**Hand-over after the visit: small bedside chest of drawers**

The customer sells bedroom furniture through shops and needs a small wooden chest with three drawers: two shallow, one deep. It must show natural wood and have a plain country look. They want 5,000 a year, delivered assembled.

**Room.** It stands beside a bed, in a gap 470 mm wide. Nothing may reach more than 370 mm from the wall. The top should be 520 to 680 mm above the floor. People brush past, so handles may stand out at most 20 mm from the front. A flat mop needs 50 mm underneath. Skirting boards are up to 20 mm thick.

**Contents.** Each drawer takes A4 paper lying flat. The shallow ones take things 85 mm tall, the deep one 180 mm. Loads are 2.5 kg in each shallow drawer, 5 kg in the deep one and 15 kg on top.

**Use.**
- Drawers come out at least 150 mm, then stop, but lift out for cleaning without tools.
- Opening a full drawer takes no more than 30 N.
- Handles and stops survive a tug of 80 N.
- Owners drag the chest across carpet while it is full.
- Bedroom air varies from 35 to 65 % humidity, and drawers must not jam.
- One person carries it empty: 10 kg at most.

**Safety.** Owners must be able to fix it to the wall. Fixed, it stays up with a 12 kg child hanging on the open bottom drawer. Not yet fixed, it stays up with any one full drawer open.

# The design

**What the bedside asks for**

I design for more than the stated loads: 30 N in each shallow drawer, 60 N in the deep one, 200 N on top and 100 N on a handle. With its own 85 N, the full chest weighs about 400 N. At a carpet friction of 0.4, dragging it takes 160 N, and one leg caught on a threshold may take all of that.

For humidity I allow a 5 % change in the wood's moisture and 0.25 % movement across the grain for each percent. A pine board then moves 1.25 % of its width.

**Stacking three drawers in 600 mm**

Four posts run on as legs. Rails 18 mm high have their undersides at 55, 297, 432 and 567 mm, which leaves openings of 117, 117 and 224 mm. A 15 mm top brings the height to 600 mm. The frame is 390 x 280 mm and the top 420 x 310 mm.

A4 paper sets the drawer's plan. Inside, the floor measures 335 x 229 mm, against 297 x 210 mm for the sheet.

**Open sides with one diagonal in each bay**

Solid side panels would also stiffen the frame. Two of them, 12 mm thick in the bays between posts and rails, weigh about 1.1 kg. In place of the braces they would bring the chest to about 9.6 kg, which nearly uses up the allowance, and they would need room to swell. I leave the sides open and put one 18 x 18 mm brace in each bay, in a zigzag. The drawers' own sides show behind them. Crossed braces would have to be halved where they meet, and one glued brace works both ways. A caught leg can put all 160 N on one side frame, so the long brace at 46° carries 160 / cos 46° = 230 N, or 0.7 MPa.

A 6 mm plywood back, glued to posts and rails and nailed to the rails, holds the frame square sideways.

The posts are 18 x 25 mm pine. Their weakest section is the bored one at the bottom rail: 160 N x 64 mm over a section modulus of about 965 mm³ gives 11 MPa, which sound pine bears.

**Wooden runners instead of metal slides**

Ball slides need about 12.7 mm on each side. They would narrow the drawers by 22 mm and show through the open frame. A 150 mm stroke doesn't need them. Each drawer runs on two 16 x 18 mm pine runners, level with the front rail. The side rails are 30 mm high, so they stand 12 mm above the runners and guide the drawer.

Self-adhesive UHMW-PE tape, 0.5 mm thick, covers the runners, the guiding faces and the surfaces above that keep an open drawer from tipping. I take its friction as 0.15. An open drawer keeps about 94 mm on the guides, so it would lock only if pulled 94 / (2 x 0.15) = 313 mm off centre. Its edge is at 175 mm.

**Stopping a drawer that must also come out**

A fixed block would stop the drawer but would need a tool to remove. Instead, a plywood button turns on a screw inside each drawer's back. Upright, it meets the rear edge of the front rail above, with an overlap of 7 mm on the deep drawer and 8.5 mm on the others. Turned level, it lets the drawer out.

This is why the front rails are 70 mm deep. The stroke is 171 mm and 101 mm of drawer stays inside. Behind a 16 mm rail the drawer would run 225 mm and keep only 47 mm.

A 100 N tug bends the button where it leaves the back: 100 x 17 mm over 108 mm³ is 16 MPa. Plywood bears that along its face grain, which must therefore run the length of the button; the model doesn't set this yet. Two blocks on each of the lower three rear rails stop the closed drawer with its front flush.

**Room for the wood to move**

The deep drawer is 219.5 mm high and can swell 2.7 mm. It has 3.5 mm to the tape above. A shallow drawer, 114 mm high, swells 1.4 mm and has 2 mm. The floors are 4 mm plywood, loose in their grooves.

The top can change by 3.9 mm in depth, so it isn't glued down. Six screws hold it from below through two 70 mm wide kickers. The middle pair places it and the outer ones slide in slots with 2.5 mm each way; they need 0.9 mm.

**A handle within 20 mm**

A knob with room for fingers behind it needs about 25 mm. A hanging pull lies flat when not in use. Its rose stands 17 mm out, and the leaf-shaped pendant hangs inside that. The neck is the pendant's thinnest section: 100 N / (3 x 3.5 mm) = 9.5 MPa, where die-cast zinc bears over 200 MPa. One M4 screw from inside holds each pull.

**How the pieces are made**

- Posts, rails, runners and braces are planed pine strip, sawn to length. Posts and rails are bored in jigs, so few sections are used and holes must not meet. Rear rails share a strip with the runners, front rails with the kickers.
- The top, the drawer fronts and the drawer sides are CNC-routed. Face grooves take a 5 mm ball cutter's shape, and joints are open-ended cuts.
- Drawer backs are sawn from pine board. Floors and the back panel are sawn from plywood in stock thickness.
- Roses and pendants are zinc die castings, copper-plated. At 15,000 of each a year a die makes sense. The thread and pin holes are cut afterwards.
- Dowels, screws, nails, spring pins, washers, tape, the warning label and the wall bracket are bought.

**Order of assembly**

Dowel the rails between the posts to make two side frames. Glue and pin the braces, then fit runners and kickers. Join the frames with the front and rear rails, screw on the top, then fit the back and closing stops. Build the drawers separately, sliding each floor in from behind, and stick the warning label inside the top one. Score the runner tape along its fold and lay all the tape, then fit the bracket, pulls and buttons. Push each drawer half in with its button level, then turn the button upright.

**Check against the brief**

- Width 420 mm, reach from the wall 328 mm, height 600 mm: met.
- Handle 17 mm out, 55 mm free underneath: met.
- Mass 8.7 kg: met.
- A4 flat; 102 and 207 mm from floor to the sides' top edges: met.
- Stroke 171 mm, removable by hand: met.
- Loads: met by calculation. On top, 200 N over a 214 mm span gives 0.9 MPa. In the deep drawer, 60 N spread over the 4 mm floor gives 1.9 MPa across its 229 mm. Sound pine and plywood bear several times as much.
- Opening force: to be tested. At full stroke the deep drawer's 78 N, with the pull at mid-height, causes about 185 N of bearing force, so about 28 N at a friction of 0.15. If the tape wears through and friction doubles, it takes 50 N or more and misses. The tape is therefore 0.5 mm thick: 0.25 mm would leave half the depth to wear. It costs the drawers 0.25 mm of play at each side and 0.5 mm in height. The test must cover a working life of openings.
- Tug of 80 N: met by calculation at 100 N, with the chest fixed to the wall; the bracket may then take all 100 N.
- Dragging full: to be tested. By calculation a caught leg reaches 11 MPa.
- Humidity: met by calculation. The cost is a gap of 4 mm over the deep front against 2.5 mm over the others, which shows.
- Wall fixing: met. The bracket stands off 25 mm, clear of the skirting.
- Child on the bottom drawer: 118 N x 0.17 m / 0.55 m puts 37 N on the bracket. The drawer and the wall screw are still to be tested.
- Free standing, one full drawer open: met. The deep drawer's 78 N acts about 40 mm ahead of the front feet and tips with 3 Nm. The other 67 N of chest holds with about 9 Nm, which leaves about 6 Nm in hand.

The weak spot is the chest before it is fixed. With all three drawers open and full, it is on the point of tipping. With only the loaded top drawer open, a pull of about 17 N lifts the rear feet. A light chest tips easily, so the wall bracket is part of the product, not an extra. A label inside the top drawer, on its left side, therefore warns the owner: screw the chest to the wall before use, and open one drawer at a time.

design.py (build123d, millimetres) builds the pieces and their assembly, and ends with product, the parts list, where each made piece names the folder of its shop programs. Its other words: bodies: what moves as one, the first standing still; joins: how the copies of a body hold; joints: a tree, each at 0 in the pose drawn; flexible: thin and springy; stops: copies that meet at the end of a range; order: each copy with the way it comes from, and how far; show: about six seconds of the product at work; carries: the load of its use; yearly: how many are made in a year; spec: the ratings, loads, sizes and flows of such a product.

FILE: design.py
"""Pine chest of three drawers on wooden runners, with drop pulls.

The side frames are open. The board behind each brace is that drawer's own side, so a slit shows
under the top side rail, level with the gap over the top drawer.
The chest stands on its posts. Its owner screws the bracket on its back to the wall, against tipping.
"""
from math import asin, atan2, cos, degrees, hypot, radians, sin, tan

from build123d import *


# Frame
WIDTH, DEPTH, POST_H = 390, 280, 585
POST_W, POST_D, POST_R = 18, 25, 1.5
RAIL_H, SIDE_RAIL_H, RAIL_R = 18, 30, 1  # the side rails stand above the runners and guide the drawers
RAIL_D = 16  # rear cross rails and runners come from one strip
FRONT_RAIL_D = 70  # front rails and kickers come from another
LEVELS = (55, 297, 432, 567)  # undersides of the rails
BRACE_W = 18
TOP_W, TOP_D, TOP_T, TOP_CORNER, TOP_R = 420, 310, 15, 4, 3
STOP_L, STOP_T = 40, 8
PANEL_T, PANEL_LAP = 6, 10
RUNNER_PLAY = 0.5  # at each end, so that the frame's joints close
OPENING, SPAN = WIDTH - 2 * POST_W, DEPTH - 2 * POST_D
RUNNER_L, RUNNER_Y = DEPTH - FRONT_RAIL_D - RAIL_D - 2 * RUNNER_PLAY, (FRONT_RAIL_D - RAIL_D) / 2
SHORT_RISE, LONG_RISE = LEVELS[2] - LEVELS[1] - SIDE_RAIL_H, LEVELS[1] - LEVELS[0] - SIDE_RAIL_H
SHORT_ANGLE, LONG_ANGLE = (degrees(atan2(rise, SPAN) + asin(BRACE_W / hypot(rise, SPAN))) for rise in (SHORT_RISE, LONG_RISE))  # tips in the corners
PANEL_W, PANEL_H = OPENING + 2 * PANEL_LAP, POST_H - LEVELS[0]

# Fastenings
DOWEL_L, DOWEL_ROOM = 30, 2
CROSS_DOWEL, CROSS_SEAT = 8, 12  # diameter, and depth in the post or side rail
SIDE_DOWEL, SIDE_SEAT, SIDE_DOWELS = 6, 11, (7, 23)  # the same, and heights in a side rail
SCREW_D, SCREW_L, SCREW_HEAD, PILOT, CLEAR = 3, 30, 6, 2, 3.2  # countersunk screws
PAN_D, PAN_PILOT, PAN_CLEAR = 4, 2.5, 4.5  # pan-head screws
RUNNER_SCREWS = (-45, 45)
TOP_SCREW_X, TOP_SCREW_L = 125, 30  # inboard of the runners, in reach of a driver from below
TOP_SCREWS, SLOT_W, SLOT_RUN = (-45, 25, 95), 5, 4  # the middle screw places the top; the outer ones slide in slots as it swells
NAIL_D, BRAD_L = 1.2, 20
BOTTOM_NAIL, PANEL_NAIL = (NAIL_D, 15, 2.8), (1.4, 20, 3.2)  # wire, length, head
NAIL_PILOT, TACK_PILOT, BRAD_MARGIN, TACKS = 1, 9, 25, (-140, 0, 140)
FINE_D, FINE_L = 0.6, 25  # the braces' headless brads, too fine to split a mitre
FINE_AT, FINE_OVER, FINE_LEAN, FINE_SET = 22, 9, 25, 0.5  # from the post, over the seat, skew, sunk
CROSS_BORE, SIDE_BORE = (DOWEL_L - seat + DOWEL_ROOM for seat in (CROSS_SEAT, SIDE_SEAT))
POST_DOWELS = [z + up for z in LEVELS[:3] for up in SIDE_DOWELS] + [LEVELS[3] + RAIL_H / 2]
POST_Y, RAIL_Y = (DEPTH - RAIL_D) / 2, DEPTH / 2 - FRONT_RAIL_D + RAIL_D / 2  # a front rail's dowels: into the post, and into the side rail
FRONT_DOWELS = [end * (POST_Y - RAIL_Y) / 2 for end in (-1, 1)]
KICKER_DOWELS, KICKER_LINE = (0, RAIL_Y), OPENING / 2 - TOP_SCREW_X

# Anti-tip bracket, screwed to the top rear rail. With the top drawer out, a 4 mm screw to suit the wall is driven through a hole in the back
BRACKET_W, BRACKET_T, BRACKET_R, BRACKET_SCREW_L = 20, 2, 2, 20
STAND_OFF, BRACKET_PITCH, BRACKET_END, DRIVER_HOLE = 25, 26, 8, 14  # the stand-off clears a skirting board
BRACKET_Z = LEVELS[3] + RAIL_H / 2
PANEL_HOLES = ((BRACKET_Z - LEVELS[0], PAN_CLEAR), (BRACKET_Z - BRACKET_PITCH - LEVELS[0], DRIVER_HOLE))

# Drawers
SIDE_GAP, TOP_GAP, DEEP_GAP = 1.5, 3, 4.5  # the deep drawer has more room to swell
FRONT_T, FRONT_R = 18, 1.5
FLUTE_TOOL, FLUTE_DEPTH = 5, 2  # the round-bottomed grooves in the fronts
SHALLOW_INSET, DEEP_INSET, FLUTE_OVER = (33, 31), (30, 31), (12, 10)  # across and up
WALL, BACK_T, REBATE, PLY_T = 8, 15, 12, 4
FIT, GROOVE_DEPTH, GROOVE_Z = 0.4, 4, 8
TAIL, BACK_DROP, BOTTOM_PLAY = 10, 5, 0.5  # the sides run past the back, which is lower and lets air by
TAPE_T, TAPE_W, TAPE_UP, TAPE_L, KICKER_TAPE_W = 0.5, 25, 11, 265, 12  # glide tape, and how far it is folded up the side rail
LABEL_L, LABEL_H, LABEL_T, LABEL_Y, LABEL_Z = 100, 50, 0.2, 85, 80  # the warning, and its middle on the top drawer's left side, in sight when the drawer is open
DRAWER_W, DRAWER_L = OPENING - 2 * SIDE_GAP, DEPTH - STOP_T
SHALLOW_H, DEEP_H = (LEVELS[k + 1] - LEVELS[k] - RAIL_H - gap for k, gap in ((1, TOP_GAP), (0, DEEP_GAP)))
LIP, BACK_Y, BACK_Z = FRONT_T - REBATE, DRAWER_L - TAIL - BACK_T / 2, GROOVE_Z + PLY_T
BACK_W = DRAWER_W - 2 * (WALL - GROOVE_DEPTH)
BOTTOM_Y = FRONT_T - GROOVE_DEPTH + BOTTOM_PLAY
BOTTOM_W, BOTTOM_L = BACK_W - 2 * BOTTOM_PLAY, DRAWER_L - TAIL - BOTTOM_Y

# Out-stops: a turn button inside each drawer's back stands up and meets the front rail above
BUTTON_L, BUTTON_W, BUTTON_T, BUTTON_BORE = 68, 18, PANEL_T, 4.2
BUTTON_DROP, BUTTON_SCREW_L, BUTTON_PILOT = 18, 16, 10  # its screw lies so far under the back's edge
STROKE = BACK_Y - BACK_T / 2 - BUTTON_T - FRONT_RAIL_D

# Drop pulls
ROSE_D, RIM_H, DOME_D, DOME_H, DOME_R = 19, 2.5, 16.5, 7, 5
CONE_D, NOSE_D, PIVOT_OUT, ROSE_H = 10, 8, 13.5, 17
ROSE_WALL, BOSS_D, RECESS_H, DRAFT = 2, 7.5, 4, 3  # cored back
M4, M4_CORE, M4_CLEAR, TAP_DEPTH, CORE_DEPTH, PULL_SCREW_L = 4, 3.3, 4.5, 7.1, 8.3, 25
WASHER_T, LOCK_T, WAVE_T = 1, 0.9, 0.5
PIN_D, PIN_L, EYE_BORE = 1.5, 8, 1.7
EYE_D, EYE_W, NECK_T, EYE_PLAY, SLOT_FLOOR = 5.6, 3, 3.5, 0.25, 10
COLLAR_AT, COLLAR_D = 8, 5
STEM_D, RIB_AT, RIB_D = 4, 42, 5  # the round stem runs on as the leaf's middle rib
LOBES = ((24, (0,), 18, 3.8), (21, (-20, 20), 11, 2.2), (25, (-15, 15), 13, 2.2))  # drop of the root, angles, length, tip radius
LOBE_ROOT, FLATTEN = 1.2, 0.75  # radius; the leaf's thickness over its width
SWING = (-14.5, 194.5)  # the tip meets the drawer's face below and above the rose

ON_BASE = (Align.CENTER, Align.CENTER, Align.MIN)
UNDER = (Align.CENTER, Align.CENTER, Align.MAX)
SIDES = ENDS = (-1, 1)  # left and right; front and rear


def strip(length, width, height, radius=RAIL_R):
    """Planed stock along x with eased edges, centred on the origin."""
    with BuildPart() as stock:
        with BuildSketch(Plane.YZ):
            RectangleRounded(width, height, radius)
        extrude(amount=length / 2, both=True)
    return stock.part


def post(hand):
    """Bored for the cross rails toward hand * x, and for the side rails toward +y."""
    with BuildPart() as piece:
        with BuildSketch():
            RectangleRounded(POST_W, POST_D, POST_R)
        extrude(amount=POST_H)
        with Locations([Location((hand * POST_W / 2, (RAIL_D - POST_D) / 2, z + RAIL_H / 2), (0, hand * 90, 0)) for z in LEVELS]):
            Cylinder(CROSS_DOWEL / 2, CROSS_SEAT, align=UNDER, mode=Mode.SUBTRACT)
        with Locations([Location((0, POST_D / 2, z), (-90, 0, 0)) for z in POST_DOWELS]):
            Cylinder(SIDE_DOWEL / 2, SIDE_SEAT, align=UNDER, mode=Mode.SUBTRACT)
    return piece.part


def make_left_post():
    return post(1)


def make_right_post():
    return post(-1)


def cross_rail(depth, dowels):
    with BuildPart() as piece:
        add(strip(OPENING, depth, RAIL_H))
        with Locations([Location((end * OPENING / 2, y, 0), (0, 90, 0)) for end in ENDS for y in dowels]):
            Hole(CROSS_DOWEL / 2, CROSS_BORE)
    return piece.part


def make_cross_rail():  # at the rear, where the back panel is nailed along it
    return cross_rail(RAIL_D, [0])


def make_front_rail():  # two dowels at each end keep it from twisting
    return cross_rail(FRONT_RAIL_D, FRONT_DOWELS)


def make_button():  # balanced on its screw; turned level, it lets the drawer go in or come right out
    with BuildPart() as piece:
        Box(BUTTON_W, BUTTON_T, BUTTON_L, align=(Align.CENTER, Align.MAX, Align.CENTER))
        with Locations(Plane.XZ):
            Hole(BUTTON_BORE / 2)
    return piece.part


def side_rail(height, dowels, seats, screws=()):
    """Its underside lies on z = 0 and its inner face toward +y. It is bored alike at both ends, to serve either side."""
    with BuildPart() as piece:
        with Locations((0, 0, height / 2)):
            add(strip(SPAN, POST_W, height))
        with Locations([Location((end * SPAN / 2, 0, z), (0, 90, 0)) for end in ENDS for z in dowels]):
            Hole(SIDE_DOWEL / 2, SIDE_BORE)
        for places, d, depth in ((seats, CROSS_DOWEL, CROSS_SEAT), (screws, PILOT, SCREW_L - RAIL_D)):
            for x in places:
                with Locations(Location((x, POST_W / 2, RAIL_H / 2), (-90, 0, 0))):
                    Hole(d / 2, depth)
    return piece.part


def make_side_rail():
    return side_rail(SIDE_RAIL_H, SIDE_DOWELS, (-RAIL_Y, RAIL_Y), RUNNER_SCREWS)


def make_top_side_rail():
    return side_rail(RAIL_H, [RAIL_H / 2], (-RAIL_Y, *KICKER_DOWELS))


def brace(rise, angle):
    """Lies along x; both ends are cut parallel, to bear on the rails above and below, with their tips against the posts."""
    with BuildPart() as piece:
        add(strip(2 * SPAN, POST_W, BRACE_W))
        for end in ENDS:
            seat = Plane(origin=(end * rise / 2 / sin(radians(angle)), 0, 0), z_dir=(end * sin(radians(angle)), 0, end * cos(radians(angle))))
            split(bisect_by=seat, keep=Keep.BOTTOM)
    return piece.part


def make_short_brace():
    return brace(SHORT_RISE, SHORT_ANGLE)


def make_long_brace():
    return brace(LONG_RISE, LONG_ANGLE)


def make_runner():  # carries one drawer and keeps the one below from tipping; x counts from the middle of the frame
    with BuildPart() as piece:
        with Locations((RUNNER_Y, RAIL_D / 2, 0)):
            add(strip(RUNNER_L, RAIL_D, RAIL_H))
        with Locations([Location((x, RAIL_D, 0), (-90, 0, 0)) for x in RUNNER_SCREWS]):
            CounterSinkHole(CLEAR / 2, SCREW_HEAD / 2, counter_sink_angle=90)
    return piece.part


def make_kicker():  # the top drawer's kicker, and the cleat that holds the top
    with BuildPart() as piece:
        with Locations((RUNNER_Y, FRONT_RAIL_D / 2, 0)):
            add(strip(RUNNER_L, FRONT_RAIL_D, RAIL_H))
        with Locations([Location((x, 0, 0), (90, 0, 0)) for x in KICKER_DOWELS]):
            Hole(CROSS_DOWEL / 2, CROSS_BORE)
        with Locations((TOP_SCREWS[1], KICKER_LINE, 0)):
            Hole(PAN_CLEAR / 2)
        with BuildSketch(), Locations([(x, KICKER_LINE) for x in TOP_SCREWS[::2]]):
            SlotCenterToCenter(SLOT_RUN, SLOT_W)
        extrude(amount=RAIL_H / 2, both=True, mode=Mode.SUBTRACT)
    return piece.part


def make_stop():
    return strip(STOP_L, STOP_T, RAIL_H)


def make_top():  # boards glued edge to edge along x, drawn as one
    with BuildPart() as piece:
        with BuildSketch():
            RectangleRounded(TOP_W, TOP_D, TOP_CORNER)
        extrude(amount=TOP_T)
        fillet(piece.edges().filter_by(Plane.XY), TOP_R)
        with Locations([(side * TOP_SCREW_X, y, 0) for side in SIDES for y in TOP_SCREWS]):
            Hole(PAN_PILOT / 2, TOP_SCREW_L - WASHER_T - RAIL_H)
    return piece.part


def make_back_panel():
    with BuildPart() as piece:
        Box(PANEL_W, PANEL_T, PANEL_H, align=(Align.CENTER, Align.MIN, Align.MIN))
        for z, d in PANEL_HOLES:
            with Locations(Location((0, 0, z), (90, 0, 0))):
                Hole(d / 2)
    return piece.part


def flutes(height, inset):
    """The ends (x, z) of the four grooves in a front."""
    x, low, high = DRAWER_W / 2 - inset[0], inset[1], height - inset[1]
    level = [((-x - FLUTE_OVER[0], z), (x + FLUTE_OVER[0], z)) for z in (low, high)]
    return level + [((side * x, low - FLUTE_OVER[1]), (side * x, high + FLUTE_OVER[1])) for side in SIDES]


def front(height, inset):
    """The face lies on y = 0, the lower edge on z = 0."""
    with BuildPart() as piece:
        Box(DRAWER_W, FRONT_T, height, align=(Align.CENTER, Align.MIN, Align.MIN))
        fillet(piece.faces().sort_by(Axis.Y)[0].edges(), FRONT_R)
        with Locations([(side * (DRAWER_W - WALL) / 2, FRONT_T - REBATE / 2, 0) for side in SIDES]):
            Box(WALL, REBATE, height, align=ON_BASE, mode=Mode.SUBTRACT)
        with Locations((0, FRONT_T - GROOVE_DEPTH / 2, GROOVE_Z)):
            Box(DRAWER_W, GROOVE_DEPTH, PLY_T + FIT, align=ON_BASE, mode=Mode.SUBTRACT)
        with Locations(Location((0, 0, height / 2), (90, 0, 0))):
            Hole(M4_CLEAR / 2)
        for ends in flutes(height, inset):
            a, b = (Vector(x, FLUTE_DEPTH - FLUTE_TOOL / 2, z) for x, z in ends)
            with BuildSketch(Plane(origin=(a + b) / 2, x_dir=b - a, z_dir=(0, 1, 0))):
                SlotCenterToCenter((b - a).length, FLUTE_TOOL)
                split(bisect_by=Plane.XZ)
            revolve(axis=Axis(a, b - a), mode=Mode.SUBTRACT)
    return piece.part


def make_shallow_front():
    return front(SHALLOW_H, SHALLOW_INSET)


def make_deep_front():  # boards glued edge to edge, drawn as one
    return front(DEEP_H, DEEP_INSET)


def corner_brads(height):
    """Places (y, z) of the brads in a drawer's side: into the front's rebate, and into the back."""
    return [(y, z) for y in (LIP + REBATE / 2, DRAWER_L - TAIL - BACK_T / 3) for z in (BRAD_MARGIN, height / 2, height - BRAD_MARGIN)]


def drawer_side(height, hand):
    """The outer face lies on x = 0 and the inner one toward hand * x; y counts from the drawer's face."""
    with BuildPart() as piece:
        with Locations(Location((hand * WALL / 2, (LIP + DRAWER_L) / 2, height / 2), (0, 0, 90))):
            add(strip(DRAWER_L - LIP, WALL, height))
        with Locations((hand * (WALL - GROOVE_DEPTH / 2), DRAWER_L / 2, GROOVE_Z)):
            Box(GROOVE_DEPTH, DRAWER_L, PLY_T + FIT, align=ON_BASE, mode=Mode.SUBTRACT)
        with Locations((hand * (WALL - GROOVE_DEPTH / 2), BACK_Y, 0)):
            Box(GROOVE_DEPTH, BACK_T + FIT, height, align=ON_BASE, mode=Mode.SUBTRACT)
        with Locations([Location((0, y, z), (0, 90, 0)) for y, z in corner_brads(height)]):
            Hole(NAIL_PILOT / 2)
    return piece.part


def make_low_left_side():
    return drawer_side(SHALLOW_H, 1)


def make_low_right_side():
    return drawer_side(SHALLOW_H, -1)


def make_tall_left_side():  # boards glued edge to edge, drawn as one
    return drawer_side(DEEP_H, 1)


def make_tall_right_side():  # boards glued edge to edge, drawn as one
    return drawer_side(DEEP_H, -1)


def drawer_back(height):
    board = height - BACK_Z - BACK_DROP
    with BuildPart() as piece:
        with Locations((0, 0, board / 2)):
            add(strip(BACK_W, BACK_T, board))
        with Locations([(x, 0, 0) for x in TACKS]):
            Hole(NAIL_PILOT / 2, TACK_PILOT)
        with Locations(Location((0, -BACK_T / 2, board - BUTTON_DROP), (90, 0, 0))):
            Hole(PAN_PILOT / 2, BUTTON_PILOT)
    return piece.part


def make_low_back():
    return drawer_back(SHALLOW_H)


def make_tall_back():  # hidden; boards glued edge to edge, drawn as one
    return drawer_back(DEEP_H)


def make_drawer_bottom():
    with BuildPart() as piece:
        Box(BOTTOM_W, BOTTOM_L, PLY_T, align=(Align.CENTER, Align.MIN, Align.MIN))
        with Locations([(x, BACK_Y - BOTTOM_Y, 0) for x in TACKS]):
            Hole(NAIL_D / 2)  # leads each nail to its pilot in the back
    return piece.part


def rose_casting():
    """Its back lies on z = 0. The slot runs right through the nose, so that the pendant lines up with any pull"""
    lean = tan(radians(DRAFT))
    with BuildPart() as piece:
        with BuildSketch(Plane.XZ) as section:
            with BuildLine():
                rim = Polyline((0, ROSE_H), (0, 0), (ROSE_D / 2, 0), (ROSE_D / 2 - RIM_H * lean, RIM_H), (DOME_D / 2, RIM_H))
                dome = RadiusArc(rim @ 1, (CONE_D / 2, DOME_H), -DOME_R)
                cone = Line(dome @ 1, (NOSE_D / 2, PIVOT_OUT))
                TangentArc(rim @ 0, cone @ 1, tangent=(1, 0))
            make_face()
            fillet(section.vertices().filter_by_position(Axis.Y, RIM_H, DOME_H), 0.5)
            with BuildSketch(mode=Mode.SUBTRACT) as recess:
                Polygon((BOSS_D / 2, 0), (ROSE_D / 2 - ROSE_WALL, 0), (DOME_D / 2 - ROSE_WALL - 0.5, RECESS_H), (BOSS_D / 2 + RECESS_H * lean, RECESS_H), align=None)
                fillet(recess.vertices().group_by(Axis.Y)[-1], 0.5)
        revolve(axis=Axis.Z)
        with BuildPart(mode=Mode.SUBTRACT) as slot:
            with BuildSketch(Plane.XY.offset(SLOT_FLOOR)):
                Rectangle(EYE_W + 2 * EYE_PLAY, ROSE_D)
            extrude(amount=2 * EYE_D, taper=-2)
            fillet(slot.edges(), 0.4)
    return piece.part


def make_rose():
    with BuildPart() as piece:
        add(rose_casting())
        Hole(M4_CORE / 2, CORE_DEPTH)
        Hole(M4 / 2, TAP_DEPTH)
        with Locations(Location((0, 0, PIVOT_OUT), (0, 90, 0))):
            Hole(PIN_D / 2)
    return piece.part


def pendant_casting():
    """Hangs along -y from its pivot: eye, neck, collar, and a stem that spreads into a leaf of five lobes."""
    with BuildPart() as piece:
        for drop, angles, length, tip in LOBES:
            for angle in angles:
                along = Plane(origin=(0, -drop, 0), x_dir=(sin(radians(angle)), -cos(radians(angle)), 0))
                with BuildSketch(along):
                    with BuildLine():
                        lobe = Polyline((length + tip, 0), (0, 0), (0, LOBE_ROOT), (length, tip))
                        TangentArc(lobe @ 0, lobe @ 1, tangent=(0, 1))
                    make_face()
                revolve(axis=Axis(along.origin, along.x_dir))
        scale(by=(1, 1, FLATTEN))
        with Locations(Plane.XZ.offset(COLLAR_AT)):
            Cone(STEM_D / 2, RIB_D / 2, RIB_AT - COLLAR_AT, align=ON_BASE)
        with Locations((0, -COLLAR_AT, 0)):
            Sphere(COLLAR_D / 2)
        with BuildSketch(Plane.YZ):
            Circle(EYE_D / 2)
            Rectangle(COLLAR_AT, NECK_T, align=(Align.MAX, Align.CENTER))
        extrude(amount=EYE_W / 2, both=True)
    return piece.part


def make_pendant():
    with BuildPart() as piece:
        add(pendant_casting())
        with Locations(Plane.YZ):
            Hole(EYE_BORE / 2)
    return piece.part


def turned(*outline):
    """A standard part from its half outline (r, z)."""
    with BuildPart() as piece:
        with BuildSketch(Plane.XZ):
            Polygon(*outline, align=None)
        revolve(axis=Axis.Z)
    return piece.part


def make_dowel(d):
    with BuildPart() as piece:
        with BuildSketch():
            Circle(d / 2)
            with PolarLocations(d / 2, 2 * d, start_angle=90 / d):
                Circle(0.4, mode=Mode.SUBTRACT)
        extrude(amount=DOWEL_L / 2, both=True)
        with BuildPart(mode=Mode.INTERSECT):  # chamfered ends
            Cylinder(d / 2 + 1, DOWEL_L)
            chamfer(edges().filter_by(GeomType.CIRCLE), 2)
    return piece.part


def make_wood_screw():
    return turned((0, 0), (SCREW_HEAD / 2, 0), (SCREW_D / 2, -1.5), (SCREW_D / 2, 3.6 - SCREW_L), (0, -SCREW_L))


def make_pan_screw(length):
    return turned((0, 3.3), (2.5, 3.3), (3.8, 1.9), (3.8, 0), (PAN_D / 2, 0), (PAN_D / 2, 3.2 - length), (0.4, -length), (0, -length))


def make_brad():
    return turned((0, 0), (0.9, 0), (0.9, -0.6), (NAIL_D / 2, -1.3), (NAIL_D / 2, 2 - BRAD_L), (0, -BRAD_L))


def make_brace_brad():
    return turned((0, 0), (FINE_D / 2, 0), (FINE_D / 2, 1 - FINE_L), (0, -FINE_L))


def make_nail(d, length, head):
    return turned((0, 0.5), (head / 2, 0.5), (head / 2, 0), (d / 2, 0), (d / 2, 2.5 - length), (0, 0.5 - length))


def make_pull_screw():
    return turned((0, 3.1), (2.5, 3.1), (4, 1.4), (4, 0), (M4 / 2, 0), (M4 / 2, -PULL_SCREW_L), (0, -PULL_SCREW_L))


def make_washer():
    return turned((2.15, 0), (6, 0), (6, WASHER_T), (2.15, WASHER_T))


def make_wave_washer():  # its spring keeps the button where it is set
    return turned((2.15, 0), (4.5, 0), (4.5, WAVE_T), (2.15, WAVE_T))


def make_lock_washer():
    with BuildPart() as piece:
        add(turned((2.3, 0), (3.8, 0), (3.8, LOCK_T), (2.3, LOCK_T)))
        with Locations(Location((3.8, 0, LOCK_T / 2), (30, 0, 0))):
            Box(3.8, 0.28, 4 * LOCK_T, mode=Mode.SUBTRACT)
    return piece.part


def make_pivot_pin():
    with BuildPart() as piece:
        Cylinder(PIN_D / 2, PIN_L)
        chamfer(piece.edges().filter_by(GeomType.CIRCLE), 0.15)
        Hole(PIN_D / 2 - 0.3)
        Box(0.2, PIN_D, PIN_L, align=(Align.CENTER, Align.MAX, Align.CENTER), mode=Mode.SUBTRACT)
    return piece.part

def make_wall_bracket():  # the origin is its upper hole, on the face that lies on the chest
    near, far, step = BRACKET_T / 2, STAND_OFF - BRACKET_T / 2, -BRACKET_PITCH / 2
    with BuildPart() as piece:
        with BuildSketch(Plane.YZ):
            with BuildLine():
                FilletPolyline((near, BRACKET_END), (near, step), (far, step), (far, -BRACKET_PITCH - BRACKET_END), radius=BRACKET_R + near)
            trace(line_width=BRACKET_T)
        extrude(amount=BRACKET_W / 2, both=True)
        with Locations([Location((0, 0, z), (90, 0, 0)) for z in (0, -BRACKET_PITCH)]):
            Hole(PAN_CLEAR / 2)
    return piece.part


def make_runner_tape():  # folded into the corner between runner and side rail
    with BuildPart() as piece:
        with BuildSketch(Plane.YZ):
            Rectangle(TAPE_W - TAPE_UP, TAPE_T, align=Align.MIN)
            Rectangle(TAPE_T, TAPE_UP, align=Align.MIN)
        extrude(amount=TAPE_L / 2, both=True)
    return piece.part


def make_kicker_tape():  # over each drawer side, where its tail bears upward
    with BuildPart() as piece:
        Box(RUNNER_L, KICKER_TAPE_W, TAPE_T, align=(Align.CENTER, Align.MIN, Align.MAX))
    return piece.part


def make_warning_label():  # "Screw this chest to the wall before use. Open one drawer at a time."
    with BuildPart() as piece:
        Box(LABEL_T, LABEL_L, LABEL_H, align=(Align.MIN, Align.CENTER, Align.CENTER))
    return piece.part


def in_side(side, z, inward=0, y=0):
    """In a side frame, with x along it and y toward the drawers."""
    return Location((side * ((WIDTH - POST_W) / 2 - inward), y, z), (0, 0, side * 90))


def on_rail(side, z):
    """On a side rail's inner face, with x toward the rear: on the left the piece lies upside down."""
    return in_side(side, z + RAIL_H / 2, POST_W / 2) * Rot(0, 90 - side * 90, 0)


def in_bay(side, bay, rise, angle, way):
    """A brace in the middle of its bay; way 1 rises toward the rear."""
    return Location((side * (WIDTH - POST_W) / 2, 0, LEVELS[bay + 1] - rise / 2), (0, 0, way * 90)) * Rot(0, -angle, 0)


def brace_brads(side, bay, rise, angle, way):
    """Shot on the skew from the brace's inner face, through each seat into the rail."""
    seats = [in_side(side, LEVELS[bay + 1] + (end - 1) * rise / 2, 0, way * end * (SPAN / 2 - FINE_AT)) * Rot(0, 90 + end * 90, 0) for end in ENDS]
    return [at * Location((0, POST_W / 2 - FINE_SET, FINE_OVER), (-FINE_LEAN, 0, 0)) for at in seats]


BAYS = ((0, LONG_RISE, LONG_ANGLE, 1), (1, SHORT_RISE, SHORT_ANGLE, -1), (2, SHORT_RISE, SHORT_ANGLE, 1))
DRAWERS = [(Pos(0, -DEPTH / 2, LEVELS[k] + RAIL_H + TAPE_T), h) for k, h in ((2, SHALLOW_H), (1, SHALLOW_H), (0, DEEP_H))]  # from the top
ROSES = [at * Location((0, 0, h / 2), (90, 0, 0)) for at, h in DRAWERS]
PIVOTS = [at * Pos(0, 0, PIVOT_OUT) for at in ROSES]
BUTTONS = [at * Pos(0, BACK_Y - BACK_T / 2, h - BACK_DROP - BUTTON_DROP) for at, h in DRAWERS]
PANEL_TACKS = [(x, z + RAIL_H / 2) for z in LEVELS for x in TACKS if (x, z) != (0, LEVELS[3])]  # there the bracket's screw holds it
BRACKET = Pos(0, DEPTH / 2 + PANEL_T, BRACKET_Z)
TOP_WASHERS = [Location((side * TOP_SCREW_X, y, LEVELS[3]), (180, 0, 0)) for side in SIDES for y in TOP_SCREWS]

if __name__ == "__main__":
    left_post, right_post, rear_rail, tall_rail, top_rail = make_left_post(), make_right_post(), make_cross_rail(), make_side_rail(), make_top_side_rail()
    short_brace, long_brace, runner, kicker, stop = make_short_brace(), make_long_brace(), make_runner(), make_kicker(), make_stop()
    shallow_front, low_left, low_right, low_back, bottom = make_shallow_front(), make_low_left_side(), make_low_right_side(), make_low_back(), make_drawer_bottom()
    rose, pendant, pin, pull_screw, washer = make_rose(), make_pendant(), make_pivot_pin(), make_pull_screw(), make_washer()
    cross_dowel, side_dowel, screw, brad = make_dowel(CROSS_DOWEL), make_dowel(SIDE_DOWEL), make_wood_screw(), make_brad()
    bottom_nail, panel_nail, lock_washer = make_nail(*BOTTOM_NAIL), make_nail(*PANEL_NAIL), make_lock_washer()
    front_rail, button, button_screw, top_screw = make_front_rail(), make_button(), make_pan_screw(BUTTON_SCREW_L), make_pan_screw(TOP_SCREW_L)
    runner_tape, kicker_tape, brace_brad, wave_washer = make_runner_tape(), make_kicker_tape(), make_brace_brad(), make_wave_washer()
    post_x, post_y, dowel_x = (WIDTH - POST_W) / 2, (DEPTH - POST_D) / 2, OPENING / 2 + CROSS_SEAT - DOWEL_L / 2
    shallow, deep = [at for at, h in DRAWERS[:2]], DRAWERS[2][0]
    assembly = Compound(children=[
        *[Rot(0, 0, turn) * Pos(-post_x, -post_y, 0) * left_post for turn in (0, 180)],  # Left post
        *[Rot(0, 0, turn) * Pos(post_x, -post_y, 0) * right_post for turn in (0, 180)],  # Right post
        *[Pos(0, POST_Y, z + RAIL_H / 2) * rear_rail for z in LEVELS],  # Cross rail
        *[Pos(0, (FRONT_RAIL_D - DEPTH) / 2, z + RAIL_H / 2) * front_rail for z in LEVELS],  # Front rail
        *[at * button for at in BUTTONS],  # Button
        *[in_side(side, z) * tall_rail for side in SIDES for z in LEVELS[:3]],  # Side rail
        *[in_side(side, LEVELS[3]) * top_rail for side in SIDES],  # Top side rail
        *[in_bay(side, *BAYS[0]) * long_brace for side in SIDES],  # Long brace
        *[in_bay(side, *bay) * short_brace for side in SIDES for bay in BAYS[1:]],  # Short brace
        *[on_rail(side, z) * runner for side in SIDES for z in LEVELS[:3]],  # Runner
        *[on_rail(side, LEVELS[3]) * kicker for side in SIDES],  # Kicker
        *[in_side(side, z + RAIL_H, POST_W / 2, (DEPTH - TAPE_L) / 2 - STOP_T) * runner_tape for side in SIDES for z in LEVELS[:3]],  # Runner tape
        *[in_side(side, z, POST_W / 2, RUNNER_Y) * kicker_tape for side in SIDES for z in LEVELS[1:]],  # Kicker tape
        *[Pos(side * (OPENING - STOP_L) / 2, (DEPTH - STOP_T) / 2, z + 1.5 * RAIL_H) * stop for z in LEVELS[2::-1] for side in SIDES],  # Stop
        Pos(0, 0, POST_H) * make_top(),  # Top-1
        Pos(0, DEPTH / 2, LEVELS[0]) * make_back_panel(),  # Back panel-1
        BRACKET * make_wall_bracket(),  # Wall bracket-1
        BRACKET * Location((0, BRACKET_T, 0), (-90, 0, 0)) * make_pan_screw(BRACKET_SCREW_L),  # Bracket screw-1
        *[at * shallow_front for at in shallow],  # Shallow front
        *[at * Pos(-DRAWER_W / 2, 0, 0) * low_left for at in shallow],  # Low left side
        *[at * Pos(DRAWER_W / 2, 0, 0) * low_right for at in shallow],  # Low right side
        *[at * Pos(0, BACK_Y, BACK_Z) * low_back for at in shallow],  # Low back
        deep * make_deep_front(),  # Deep front-1
        deep * Pos(-DRAWER_W / 2, 0, 0) * make_tall_left_side(),  # Tall left side-1
        deep * Pos(DRAWER_W / 2, 0, 0) * make_tall_right_side(),  # Tall right side-1
        deep * Pos(0, BACK_Y, BACK_Z) * make_tall_back(),  # Tall back-1
        *[at * Pos(0, BOTTOM_Y, GROOVE_Z) * bottom for at, h in DRAWERS],  # Drawer bottom
        DRAWERS[0][0] * Pos(WALL - DRAWER_W / 2, LABEL_Y, LABEL_Z) * make_warning_label(),  # Warning label-1
        *[at * rose for at in ROSES],  # Rose
        *[at * pendant for at in PIVOTS],  # Pendant
        *[at * Rot(0, 90, 0) * pin for at in PIVOTS],  # Pivot pin
        *[at * Pos(0, 0, -FRONT_T - WASHER_T) * washer for at in ROSES],  # Washer
        *[at * Pos(0, 0, -FRONT_T - WASHER_T - LOCK_T) * lock_washer for at in ROSES],  # Lock washer
        *[at * Location((0, 0, -FRONT_T - WASHER_T - LOCK_T), (180, 0, 0)) * pull_screw for at in ROSES],  # Pull screw
        *[Location((side * dowel_x, y, z + RAIL_H / 2), (0, -side * 90, 0)) * cross_dowel for side in SIDES for y in (-POST_Y, -RAIL_Y, POST_Y) for z in LEVELS],  # Cross dowel
        *[Location((side * dowel_x, y, LEVELS[3] + RAIL_H / 2), (0, -side * 90, 0)) * cross_dowel for side in SIDES for y in KICKER_DOWELS],  # Kicker dowel
        *[Location((side * post_x, end * (SPAN / 2 + SIDE_SEAT - DOWEL_L / 2), z), (end * 90, 0, 0)) * side_dowel for side in SIDES for end in ENDS for z in POST_DOWELS],  # Side dowel
        *[at * Location((0, -BUTTON_T, 0), (90, 0, 0)) * wave_washer for at in BUTTONS],  # Wave washer
        *[at * Location((0, -BUTTON_T - WAVE_T, 0), (90, 0, 0)) * button_screw for at in BUTTONS],  # Button screw
        *[Location((side * (OPENING / 2 - RAIL_D), y, z + RAIL_H / 2), (0, -side * 90, 0)) * screw for side in SIDES for z in LEVELS[:3] for y in RUNNER_SCREWS],  # Runner screw
        *[at * washer for at in TOP_WASHERS],  # Top washer
        *[at * Pos(0, 0, WASHER_T) * top_screw for at in TOP_WASHERS],  # Top screw
        *[at * brace_brad for side in SIDES for bay in BAYS for at in brace_brads(side, *bay)],  # Brace brad
        *[at * Location((side * DRAWER_W / 2, y, z), (0, side * 90, 0)) * brad for at, h in DRAWERS for side in SIDES for y, z in corner_brads(h)],  # Drawer brad
        *[at * Location((x, BACK_Y, GROOVE_Z), (180, 0, 0)) * bottom_nail for at, h in DRAWERS for x in TACKS],  # Bottom nail
        *[Location((x, DEPTH / 2 + PANEL_T, z), (-90, 0, 0)) * panel_nail for x, z in PANEL_TACKS],  # Panel nail
    ])


def names(piece, count, batch=0):
    """The names of one batch of a piece's copies."""
    return [f"{piece}-{batch * count + k + 1}" for k in range(count)]


def put(copies, way=None, travel=40):
    return {"put": copies, "from": way, "travel": travel} if way else {"put": copies}


def made(piece, material="pine", finish="pine"):
    return {"folder": piece.lower().replace(" ", "_"), "material": material, "finish": finish}


joins, order, bodies, joints, stops = [], [], {"frame": []}, [], []
FRONT_RAILS, REAR_RAILS = names("Front rail", 4), names("Cross rail", 4)  # from the floor up
POSTS = (("Left post-1", "Right post-2"), ("Right post-1", "Left post-2"))

for s, side in enumerate(SIDES):  # the two side frames: the posts place the rails, and the corners place the braces
    rails, runners, (kicker,) = names("Side rail", 3, s) + names("Top side rail", 1, s), names("Runner", 3, s), names("Kicker", 1, s)
    front_dowels, rear_dowels = (names("Side dowel", 7, 2 * s + e) for e in (0, 1))
    diagonals, inside = names("Long brace", 1, s) + names("Short brace", 2, s), (-side, 0, 0)
    steps = [put([POSTS[s][0]]), *[put(parts, (0, 1, 0)) for parts in (front_dowels, rails, rear_dowels, [POSTS[s][1]])], put(diagonals, inside)]
    for b, (diagonal, bay) in enumerate(zip(diagonals, BAYS)):
        steps += [put([nail], Plane(at).z_dir, FINE_L) for nail, at in zip(names("Brace brad", 2, 3 * s + b), brace_brads(side, *bay))]
        joins += [[diagonal, rail, "glue"] for rail in rails[b:b + 2]]
    steps += [put(parts, inside) for parts in (runners, names("Runner screw", 6, s), names("Kicker dowel", 2, s), [kicker], names("Cross dowel", 12, s))]
    order += [{"group": f"side frame {s + 1}", "steps": steps}]
    for dowels, upright in zip((front_dowels, rear_dowels), POSTS[s]):
        joins += [[dowel, part, "glue"] for k, dowel in enumerate(dowels) for part in (rails[k // 2], upright)]
    seats = zip(names("Cross dowel", 12, s), FRONT_RAILS * 2 + REAR_RAILS, [POSTS[s][0]] * 4 + rails + [POSTS[s][1]] * 4)
    joins += [[dowel, part, "glue"] for dowel, *parts in seats for part in parts]
    joins += [[dowel, part, "glue"] for dowel in names("Kicker dowel", 2, s) for part in (kicker, rails[3])]
    joins += [[*pair, "glue"] for pair in zip([*runners, kicker], rails)]
    joins += [[tape, part, "glue"] for tape, *parts in zip(names("Runner tape", 3, s), runners, rails) for part in parts]
    joins += [[*pair, "glue"] for pair in zip(names("Kicker tape", 3, s), [*runners[1:], kicker])]

joins += [[block, part, "glue"] for k, block in enumerate(names("Stop", 6)) for part in (REAR_RAILS[2 - k // 2], "Back panel-1")]
joins += [["Back panel-1", part, "glue"] for part in REAR_RAILS + [POSTS[0][1], POSTS[1][1]]]
order += [
    put(["@side frame 1"]), put(FRONT_RAILS + REAR_RAILS, (1, 0, 0)), put(["@side frame 2"], (1, 0, 0)),
    put(["Top-1"], (0, 0, 1)), *[put(names(part, len(TOP_WASHERS)), (0, 0, -1)) for part in ("Top washer", "Top screw")],
    put(["Back panel-1"], (0, 1, 0)), put(names("Panel nail", len(PANEL_TACKS)), (0, 1, 0)), put(names("Stop", 6), (0, -1, 0)),
    put(names("Runner tape", 6), (0, 0, 1), 20), put(names("Kicker tape", 6), (0, 0, -1), 20),
    put(["Wall bracket-1"], (0, 1, 0)), put(["Bracket screw-1"], (0, 1, 0)),
]

BOXES = [[f"{part}-{n}" for part in ("Shallow front", "Low left side", "Low right side", "Low back")] for n in (1, 2)]
BOXES += [["Deep front-1", "Tall left side-1", "Tall right side-1", "Tall back-1"]]
for d, (level, (face, left, right, back)) in enumerate(zip(("top", "middle", "bottom"), BOXES)):  # the three drawers
    floor, base, drop, pivot, disc, lock, bolt, catch, spring, catch_screw = (
        f"{part}-{d + 1}" for part in ("Drawer bottom", "Rose", "Pendant", "Pivot pin", "Washer", "Lock washer", "Pull screw", "Button", "Wave washer", "Button screw"))
    drawer, pull, out_stop = f"{level} drawer", f"{level} pull", f"button {d + 1}"
    labels = names("Warning label", 1 if d == 0 else 0)  # only in the top drawer
    bodies[drawer] = [face, left, right, back, floor, base, pivot, disc, lock, bolt, spring, catch_screw, *names("Drawer brad", 12, d), *names("Bottom nail", 3, d), *labels]
    bodies[pull], bodies[out_stop] = [drop], [catch]
    joins += [[wall, part, "glue"] for wall in (left, right) for part in (face, back)] + [[floor, back, "glue"], [pivot, base, "press"]] + [[label, left, "glue"] for label in labels]
    joints += [
        {"name": drawer, "type": "slide", "on": "frame", "moves": drawer, "at": DRAWERS[d][0].position, "axis": [0, -1, 0], "range": [0, STROKE],
         "comes_out": True},  # it comes right out only with the button turned level
        {"name": out_stop, "type": "hinge", "on": drawer, "moves": out_stop, "at": BUTTONS[d].position, "axis": [0, 1, 0], "holds_by": [spring, catch]},
        {"name": pull, "type": "hinge", "on": drawer, "moves": pull, "at": PIVOTS[d].position, "axis": [-1, 0, 0], "range": SWING, "holds_by": "hand"},
    ]
    stops += [{"joint": drawer, "at": 0, "between": [left, f"Stop-{2 * d + 1}"]}, {"joint": drawer, "at": STROKE, "between": [catch, FRONT_RAILS[3 - d]]}]
    stops += [{"joint": pull, "at": at, "between": [drop, face]} for at in SWING]
    order += [
        {"group": pull, "steps": [put([base]), put([drop], (0, -1, 0), 10), put([pivot], (1, 0, 0), 10)]},
        {"group": drawer, "steps": [
            put([face]), put([left], (-1, 0, 0)), put([back], (1, 0, 0)), put([right], (1, 0, 0)),
            *[put(names("Drawer brad", 6, 2 * d + s), (side, 0, 0)) for s, side in enumerate(SIDES)],
            put([floor], (0, 1, 0), DRAWER_L), put(names("Bottom nail", 3, d), (0, 0, -1)),
            *[put([label], (1, 0, 0)) for label in labels],
            put([f"@{pull}"], (0, -1, 0)), *[put([part], (0, 1, 0)) for part in (disc, lock, bolt)], *[put([part], (0, -1, 0)) for part in (catch, spring, catch_screw)]]},
        put([f"@{drawer}"], (0, -1, 0), DEPTH),  # half way in with the button level, which is then turned upright
    ]

DOWEL = {"material": "beech", "finish": "beech"}
NAIL = {"material": "mild steel wire", "finish": "bright steel"}
STEEL = {"material": "mild steel", "finish": "zinc steel"}
TAPE = {"material": "UHMW-PE", "finish": "clear"}  # sold with its adhesive on a treated face
product = {
    "name": "Pine three-drawer chest with braced sides",
    "yearly": 5000,
    "pieces": {
        **{piece: made(piece) for piece in (
            "Left post", "Right post", "Cross rail", "Front rail", "Side rail", "Top side rail", "Long brace", "Short brace",
            "Runner", "Kicker", "Stop", "Top", "Shallow front", "Low left side", "Low right side", "Low back",
            "Deep front", "Tall left side", "Tall right side", "Tall back")},
        **{piece: made(piece, "plywood") for piece in ("Back panel", "Drawer bottom", "Button")},
        **{piece: made(piece, "zinc", "#74412c copper") for piece in ("Rose", "Pendant")},  # copper plate, darkened and lacquered
        "Pivot pin": {"bought": "slotted spring pin ISO 8752 1.5 x 8, heavy duty, 1.58 kN", "material": "spring steel", "finish": "oiled spring steel", "grams": 0.066, "flexible": True},
        **{piece: {"bought": "large or penny washer ISO7093 M4, 12 x 1, zinc steel", "grams": 0.77, **STEEL} for piece in ("Washer", "Top washer")},
        "Lock washer": {"bought": "spring lock washer M4, DIN 127 B, 4.1 x 7.6 x 0.9", "material": "zinc steel", "finish": "zinc steel", "grams": 0.19},
        "Pull screw": {"bought": "ISO7045 M4x25"},
        **{piece: {"bought": "wood dowel 8 x 30, beech, fluted", "grams": 1, **DOWEL} for piece in ("Cross dowel", "Kicker dowel")},
        "Side dowel": {"bought": "wood dowel 6 x 30, beech, fluted", "grams": 0.56, **DOWEL},
        "Runner screw": {"bought": "WOOD 3x30"},
        "Button screw": {"bought": "TAPPING 4x16"},
        "Wave washer": {"bought": "DIN137 M4"},
        "Top screw": {"bought": "TAPPING 4x30"},
        "Bracket screw": {"bought": "TAPPING 4x20"},
        "Wall bracket": {"bought": "furniture anti-tip Z bracket 20 x 2, offset 25, zinc steel", "grams": 19, **STEEL},
        "Runner tape": {"bought": "self-adhesive drawer glide tape, UHMW-PE 25 x 0.5, cut to 265", "grams": 3.1, **TAPE},
        "Kicker tape": {"bought": "self-adhesive drawer glide tape, UHMW-PE 12 x 0.5, cut to 193", "grams": 1.1, **TAPE},
        "Warning label": {"bought": "self-adhesive label 100 x 50 x 0.2, clear PET, printed in black", "grams": 1.4, "material": "PET", "finish": "clear"},
        "Brace brad": {"bought": "nail 0.6 x 25, headless 23 gauge for an air pinner, steel", "grams": 0.06, **NAIL},
        "Drawer brad": {"bought": "nail 1.2 x 20, lost head 1.8, steel", "grams": 0.18, **NAIL},
        "Bottom nail": {"bought": "nail 1.2 x 15, flat head 2.8, steel", "grams": 0.14, **NAIL},
        "Panel nail": {"bought": "nail 1.4 x 20, flat head 3.2, steel", "grams": 0.25, **NAIL},
    },
    "bodies": bodies, "joins": joins, "joints": joints, "stops": stops, "order": order,
    "show": [
        {"move": {"top pull": 80}, "seconds": 0.5},
        {"move": {"top drawer": STROKE}, "seconds": 1},
        {"move": {"top drawer": 0, "middle pull": 80}, "seconds": 1},
        {"move": {"top pull": 0, "middle drawer": 110, "bottom pull": 80}, "seconds": 1},
        {"move": {"middle pull": 0, "bottom drawer": STROKE}, "seconds": 1},
        {"move": {"middle drawer": 0, "bottom drawer": 0}, "seconds": 1},
        {"move": {"bottom pull": 0}, "seconds": 0.5},
    ],
    "carries": [{"on": [part], "newtons": load} for part, load in zip(["Top-1", *names("Drawer bottom", 3)], (200, 30, 30, 60))],
    "spec": {"size": [TOP_W, ROSE_H + DEPTH + PANEL_T + STAND_OFF, POST_H + TOP_T], "grams": 8700, "loads": [
        {"on": "Pendant-3", "newtons": 100, "way": [0, 0, -1]}, {"on": "Button-3", "newtons": 100, "way": [0, 1, 0]}]},
}
